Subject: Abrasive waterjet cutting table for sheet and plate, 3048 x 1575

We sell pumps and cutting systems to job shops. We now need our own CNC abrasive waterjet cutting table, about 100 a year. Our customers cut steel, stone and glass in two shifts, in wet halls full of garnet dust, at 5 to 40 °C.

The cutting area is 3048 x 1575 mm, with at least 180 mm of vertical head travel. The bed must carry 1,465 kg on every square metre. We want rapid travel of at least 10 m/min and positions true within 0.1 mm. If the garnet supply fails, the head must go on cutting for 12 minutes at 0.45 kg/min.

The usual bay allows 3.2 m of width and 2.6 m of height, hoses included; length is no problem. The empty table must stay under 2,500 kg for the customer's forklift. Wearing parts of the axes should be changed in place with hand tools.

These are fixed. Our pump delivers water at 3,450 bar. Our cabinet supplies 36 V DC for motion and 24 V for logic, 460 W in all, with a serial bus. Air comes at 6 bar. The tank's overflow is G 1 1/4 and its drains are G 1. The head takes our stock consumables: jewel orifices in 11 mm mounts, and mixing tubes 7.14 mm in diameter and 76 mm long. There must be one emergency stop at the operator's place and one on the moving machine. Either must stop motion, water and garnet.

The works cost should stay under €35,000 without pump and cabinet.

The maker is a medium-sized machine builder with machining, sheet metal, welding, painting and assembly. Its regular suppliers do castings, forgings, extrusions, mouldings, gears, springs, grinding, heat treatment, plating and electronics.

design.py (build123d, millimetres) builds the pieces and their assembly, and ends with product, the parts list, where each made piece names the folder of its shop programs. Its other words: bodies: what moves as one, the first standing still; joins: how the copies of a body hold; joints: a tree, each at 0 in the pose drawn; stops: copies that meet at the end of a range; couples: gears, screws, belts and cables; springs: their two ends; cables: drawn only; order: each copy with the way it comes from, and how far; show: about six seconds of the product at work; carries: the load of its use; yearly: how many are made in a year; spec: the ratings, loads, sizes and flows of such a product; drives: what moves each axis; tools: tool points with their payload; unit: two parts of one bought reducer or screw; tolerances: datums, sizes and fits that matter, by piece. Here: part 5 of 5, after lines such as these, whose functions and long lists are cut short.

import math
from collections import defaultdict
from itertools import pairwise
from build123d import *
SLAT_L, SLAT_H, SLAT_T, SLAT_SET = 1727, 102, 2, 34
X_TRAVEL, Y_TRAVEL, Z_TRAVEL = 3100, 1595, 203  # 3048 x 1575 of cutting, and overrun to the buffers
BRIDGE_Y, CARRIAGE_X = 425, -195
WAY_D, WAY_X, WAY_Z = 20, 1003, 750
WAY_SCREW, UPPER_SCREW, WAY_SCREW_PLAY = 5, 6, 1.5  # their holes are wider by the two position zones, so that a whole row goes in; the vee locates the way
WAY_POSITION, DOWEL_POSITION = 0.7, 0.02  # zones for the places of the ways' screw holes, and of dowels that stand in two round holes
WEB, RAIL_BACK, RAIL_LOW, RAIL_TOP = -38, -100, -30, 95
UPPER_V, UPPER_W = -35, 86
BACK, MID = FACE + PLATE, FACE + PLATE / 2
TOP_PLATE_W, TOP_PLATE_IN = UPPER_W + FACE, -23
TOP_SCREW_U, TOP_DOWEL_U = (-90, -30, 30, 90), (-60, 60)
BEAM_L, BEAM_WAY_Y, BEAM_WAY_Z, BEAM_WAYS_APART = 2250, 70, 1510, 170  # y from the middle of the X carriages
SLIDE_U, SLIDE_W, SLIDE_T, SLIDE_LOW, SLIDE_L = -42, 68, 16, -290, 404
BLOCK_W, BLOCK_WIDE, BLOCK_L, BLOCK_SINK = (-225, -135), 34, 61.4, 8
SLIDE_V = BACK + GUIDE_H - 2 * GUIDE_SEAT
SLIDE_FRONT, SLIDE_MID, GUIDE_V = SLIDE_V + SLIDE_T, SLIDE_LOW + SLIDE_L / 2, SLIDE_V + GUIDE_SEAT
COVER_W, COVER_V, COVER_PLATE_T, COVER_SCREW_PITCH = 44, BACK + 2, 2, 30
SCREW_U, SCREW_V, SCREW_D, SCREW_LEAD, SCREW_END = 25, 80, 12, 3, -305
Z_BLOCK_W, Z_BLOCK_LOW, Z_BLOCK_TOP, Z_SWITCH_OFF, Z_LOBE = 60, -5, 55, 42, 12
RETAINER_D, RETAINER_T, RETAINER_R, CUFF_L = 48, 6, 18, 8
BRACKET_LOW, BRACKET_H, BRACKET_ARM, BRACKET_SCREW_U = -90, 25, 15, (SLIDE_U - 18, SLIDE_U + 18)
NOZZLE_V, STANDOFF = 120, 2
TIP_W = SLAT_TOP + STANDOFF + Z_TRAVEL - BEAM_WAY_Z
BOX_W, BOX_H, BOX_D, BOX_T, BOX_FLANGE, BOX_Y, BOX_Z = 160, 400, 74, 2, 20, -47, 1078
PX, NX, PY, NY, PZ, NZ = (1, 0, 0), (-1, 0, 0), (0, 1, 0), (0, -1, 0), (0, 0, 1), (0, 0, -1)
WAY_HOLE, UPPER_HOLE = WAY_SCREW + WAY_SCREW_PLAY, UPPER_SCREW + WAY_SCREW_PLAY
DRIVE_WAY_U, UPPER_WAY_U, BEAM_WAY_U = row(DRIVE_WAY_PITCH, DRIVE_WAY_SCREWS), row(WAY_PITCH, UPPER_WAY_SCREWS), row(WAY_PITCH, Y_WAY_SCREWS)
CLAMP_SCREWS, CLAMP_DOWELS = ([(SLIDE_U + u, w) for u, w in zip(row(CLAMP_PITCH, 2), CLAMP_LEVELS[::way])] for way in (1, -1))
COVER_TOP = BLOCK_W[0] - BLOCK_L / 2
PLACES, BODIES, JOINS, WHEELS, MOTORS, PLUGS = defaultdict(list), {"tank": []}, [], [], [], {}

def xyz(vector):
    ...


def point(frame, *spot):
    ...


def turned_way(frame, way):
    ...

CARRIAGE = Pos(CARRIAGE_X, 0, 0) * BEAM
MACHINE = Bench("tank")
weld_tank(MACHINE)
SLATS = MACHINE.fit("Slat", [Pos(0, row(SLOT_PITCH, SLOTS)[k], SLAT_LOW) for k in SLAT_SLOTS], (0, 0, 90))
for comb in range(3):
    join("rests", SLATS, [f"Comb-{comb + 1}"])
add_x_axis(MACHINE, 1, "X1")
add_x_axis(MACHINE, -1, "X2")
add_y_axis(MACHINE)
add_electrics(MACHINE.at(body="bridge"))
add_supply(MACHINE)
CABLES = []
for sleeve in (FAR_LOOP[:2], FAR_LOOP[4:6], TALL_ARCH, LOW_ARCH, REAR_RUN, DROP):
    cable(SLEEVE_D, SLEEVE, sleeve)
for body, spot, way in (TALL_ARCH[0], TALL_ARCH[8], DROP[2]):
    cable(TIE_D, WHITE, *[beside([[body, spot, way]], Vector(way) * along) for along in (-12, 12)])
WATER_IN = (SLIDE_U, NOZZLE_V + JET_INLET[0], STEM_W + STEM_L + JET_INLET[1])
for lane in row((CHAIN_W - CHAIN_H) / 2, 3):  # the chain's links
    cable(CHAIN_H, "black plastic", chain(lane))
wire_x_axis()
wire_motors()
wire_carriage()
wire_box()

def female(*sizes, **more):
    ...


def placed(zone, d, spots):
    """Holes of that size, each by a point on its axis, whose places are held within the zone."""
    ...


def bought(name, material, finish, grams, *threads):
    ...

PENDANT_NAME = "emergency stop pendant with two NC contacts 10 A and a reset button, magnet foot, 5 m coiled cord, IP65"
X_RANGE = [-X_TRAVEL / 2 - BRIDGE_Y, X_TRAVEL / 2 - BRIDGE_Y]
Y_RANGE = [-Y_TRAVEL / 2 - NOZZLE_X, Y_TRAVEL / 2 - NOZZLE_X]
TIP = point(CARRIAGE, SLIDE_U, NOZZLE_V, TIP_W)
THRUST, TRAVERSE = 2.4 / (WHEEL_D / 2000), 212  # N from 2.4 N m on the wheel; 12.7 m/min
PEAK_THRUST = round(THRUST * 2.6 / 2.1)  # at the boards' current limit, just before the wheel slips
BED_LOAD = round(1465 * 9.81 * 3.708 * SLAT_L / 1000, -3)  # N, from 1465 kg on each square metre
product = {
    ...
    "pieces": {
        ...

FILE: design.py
        "Stop contacts": bought("emergency stop switch for a 22 hole, red mushroom, turn to release, two NC contacts 10 A", "PA6", "grey plastic", 32, female(22, -14, -BOX_T, 1.5)),
        "Stop pendant": bought(PENDANT_NAME, "PA6", "yellow plastic", 420),
        "Pendant button": bought(PENDANT_NAME, "PA6", "red plastic", 28),
        "Contactor": bought("mini contactor, four NO poles, 60 V DC 20 A, coil 24 V 3 W with suppressor", "PA6", "grey plastic", 220),
        "Terminals": bought("terminal strip, 6 double-deck blocks, 2.5 mm2, 24 A", "PA6", "grey plastic", 38),
    },
    "bodies": BODIES,
    "joins": JOINS,
    "joints": [
        {"name": "X", "type": "slide", "on": "tank", "moves": "bridge", "at": [WAY_X, BRIDGE_Y, WAY_Z], "axis": PY, "range": X_RANGE},
        {"name": "Y", "type": "slide", "on": "bridge", "moves": "carriage", "at": point(CARRIAGE, 0, 0, 0), "axis": PX, "range": Y_RANGE},
        {"name": "Z", "type": "slide", "on": "carriage", "moves": "slide", "at": point(CARRIAGE, SLIDE_U, SLIDE_V, BLOCK_W[1]), "axis": PZ, "range": [-Z_TRAVEL, 0]},
        {"name": "screw", "type": "hinge", "on": "carriage", "moves": "screw", "at": point(CARRIAGE, SCREW_U, SCREW_V, 0), "axis": PZ},
        *[{"name": name, "type": "hinge", "on": on, "moves": name, "at": xyz(frame.position), "axis": turned_way(frame, PZ)} for name, on, frame, _, _ in WHEELS],
    ],
    "couples": [
        {"follows": "screw", "drive": "Z", "ratio": -360 / SCREW_LEAD, "between": ["Lead screw-1", "Lead nut-1"], "unit": True},
        *[{"follows": name, "drive": {"bridge": "X", "carriage": "Y"}[on], "friction": True, "between": [wheel, way]} for name, on, _, wheel, way in WHEELS],
    ],
    "stops": [
        {"joint": "X", "at": X_RANGE[0], "between": ["Drive housing-1", "Buffer-1"]},
        {"joint": "X", "at": X_RANGE[1], "between": ["Striker-1", "Buffer-2"]},
        {"joint": "Y", "at": Y_RANGE[0], "between": ["Drive housing-3", "Buffer-5"]},
        {"joint": "Y", "at": Y_RANGE[1], "between": ["Carriage plate-1", "Buffer-6"]},
        *[{"joint": "Z", "at": at, "between": ["Z stop screw-1", "Carriage plate-1"]} for at in (-Z_TRAVEL, 0)],
    ],
    "springs": [{"copy": copy, "from": ["slide", point(CARRIAGE, u, v, low)], "to": ["carriage", point(CARRIAGE, u, v, top)]} for copy, u, v, low, top in (
        ("Bellows-1", SCREW_U, SCREW_V, BRACKET_LOW + BRACKET_H, Z_BLOCK_LOW - RETAINER_T), ("Guide bellows-1", SLIDE_U, (COVER_V + SLIDE_V) / 2, SLIDE_LOW, COVER_TOP))],
    "drives": [
        {"joint": "X", "by": ["Stator-1", "Rotor-1"], "rated": THRUST, "peak": PEAK_THRUST, "speed": TRAVERSE},
        {"joint": "X", "by": ["Stator-2", "Rotor-2"], "rated": THRUST, "peak": PEAK_THRUST, "speed": TRAVERSE},
        {"joint": "Y", "by": ["Stator-3", "Rotor-3"], "rated": THRUST, "peak": PEAK_THRUST, "speed": TRAVERSE},
        {"joint": "Z", "by": ["Z motor-1", "Z motor shaft-1"], "rated": 300, "peak": 430, "speed": 40},  # 0.45 N m on a 3 mm lead at 32%
    ],
    # A way and its rail or beam are drilled from one bushed master strip, at one temperature: its errors are the same in both, so the countersunk heads all seat.
    "tolerances": {name: {"general": "ISO 2768-mK", "features": features} for name, features in {
        "Drive way": placed(WAY_POSITION, WAY_HOLE, [(u, 0, 0) for u in DRIVE_WAY_U]),
        "Beam way": placed(WAY_POSITION, WAY_HOLE, [(u, 0, 0) for u in BEAM_WAY_U]),
        "Upper way": placed(WAY_POSITION, UPPER_SCREW, [(u, -WAY_D / 4, 0) for u in UPPER_WAY_U]),
        "Rail": placed(WAY_POSITION, WAY_SCREW, [(u, -WAY_D, 0) for u in DRIVE_WAY_U]) + placed(WAY_POSITION, UPPER_HOLE, [(u, RAIL_BACK / 2, UPPER_W) for u in UPPER_WAY_U]),
        "Beam": placed(WAY_POSITION, WAY_SCREW, [(u, -WAY_D, w) for u in BEAM_WAY_U for w in (0, -BEAM_WAYS_APART)]),
        "Roller plate": placed(DOWEL_POSITION, 6, [(u, MID, TOP_PLATE_W - 5) for u in TOP_DOWEL_U]),
        "Top plate": placed(DOWEL_POSITION, 6, [(u, MID, TOP_PLATE_W + 5) for u in TOP_DOWEL_U]),
        "Z slide": placed(DOWEL_POSITION, 8, [(u, SLIDE_FRONT - 5, w) for u, w in CLAMP_DOWELS]),
        "Nozzle clamp": placed(DOWEL_POSITION, 8, [(u - SLIDE_U, SLIDE_FRONT + 5, w) for u, w in CLAMP_DOWELS]),
    }.items()},
    "tools": [{"on": "Mixing tube-1", "at": TIP, "payload_kg": 0}],  # the head carries nothing; the jet pushes it up with 50 N
    # The cabinet, the pump and the bulk hopper stand apart; their lines end at the inlet plate. WIRING lists the wires in the drive box.
    # 36 V, 11.6 A: cabinet, power socket, main cable (2 x 2.5 mm2), contactor K1-K2, terminals, one feed cable to each of the four servo boards (input limited to 2.9 A, fuse 4 A each).
    # 24 V, 1.5 A: cabinet, main cable, terminals; to the stop chain, and by the feed cables to the boards' logic, which keeps its position through a stop.
    #   The two air valves (0.1 A each) get it only through contactor K3-K4 and the valve cable; the cabinet switches their returns. Unpowered, jet and garnet are shut.
    # Stop: the pendant's button (by the stop cable) and the bridge's are in series, in two channels. The first holds the contactor, so either button cuts the drives,
    #   the jet and the garnet at once; nothing starts again until both are released and the pendant's reset is pressed.
    #   The second, with K7-K8, goes to the cabinet's safety relay, which stops the pump, opens its dump valve and cuts the air and the 36 V.
    # 12 V, 0.5 A, 5 V, 0.2 A and 3.3 V, 0.15 A: made on each board from the 24 V or the 36 V, for its gate drive and home switch, its encoders, and its controller.
    # The main cable's earth core and screen bond the drive box to the power socket's shell, and so to the tank and the cabinet's earth.
    # RS-485: cabinet, main cable, terminals, feed cables.
    # X1, X2 and Y motors (2.1 A, limit 2.6 A) and Z motor (1.8 A, limit 2.6 A): the 3 A bridge on their own board, socket J2, by a motor lead.
    # Their shaft encoders (RS-422) and Hall sensors (filtered): socket J3, by a feedback lead. X2's leads go by the tall arch, Y's and Z's by the low one.
    # X1, X2 and Y scale heads (RS-422, with index): socket J4. The four home switches: socket J5.
    # No axis has a brake or a fan: the Z screw locks itself, X and Y are level, and without 36 V the boards short the windings, which stops the bridge in about 25 mm.
    "cables": CABLES,
    # Screws and studs without a locking nut go in with medium thread locker, pipe threads with tape, the motor cans and caps with flange sealant,
    # and the high-pressure threads with anti-seize paste
    "order": MACHINE.steps,
    "show": [
        {"move": {"X": -1500, "Y": -400}, "seconds": 1.4},
        {"move": {"Z": -Z_TRAVEL}, "seconds": 0.7},
        {"move": {"Y": 850}, "seconds": 0.9, "steady": True},
        {"move": {"X": 500}, "seconds": 1.2, "steady": True},
        {"move": {"Y": -400}, "seconds": 0.9, "steady": True},
        {"move": {"X": -1500}, "seconds": 1.2, "steady": True},
        {"move": {"Z": 0}, "seconds": 0.6},
        {"move": {"X": 0, "Y": 0}, "seconds": 1},
    ],
    "carries": [
        {"on": SLATS, "newtons": round(BED_LOAD * len(SLATS) / SLAT_SET)},
        {"on": ["Comb-1"], "newtons": BED_LOAD * 5 / 8},
        {"on": ["Comb-2", "Comb-3"], "newtons": BED_LOAD * 3 / 8},
        {"on": ["Floor-1"], "newtons": 52000},  # 5300 litres of water
    ],
    "spec": {"size": [None, None, None], "grams": 2100000, "volts": 36, "watts": 460,
             "flows": [{"of": "water", "bar": 3450, "in": point(CARRIAGE, *WATER_IN[:2], WATER_IN[2] - 2), "out": point(CARRIAGE, SLIDE_U, NOZZLE_V, TIP_W + 2), "bore": 0.35}],
             "mates": [["Overflow socket-1", "G1 1/4"], ["Drain socket-1", "G1"]]},
}
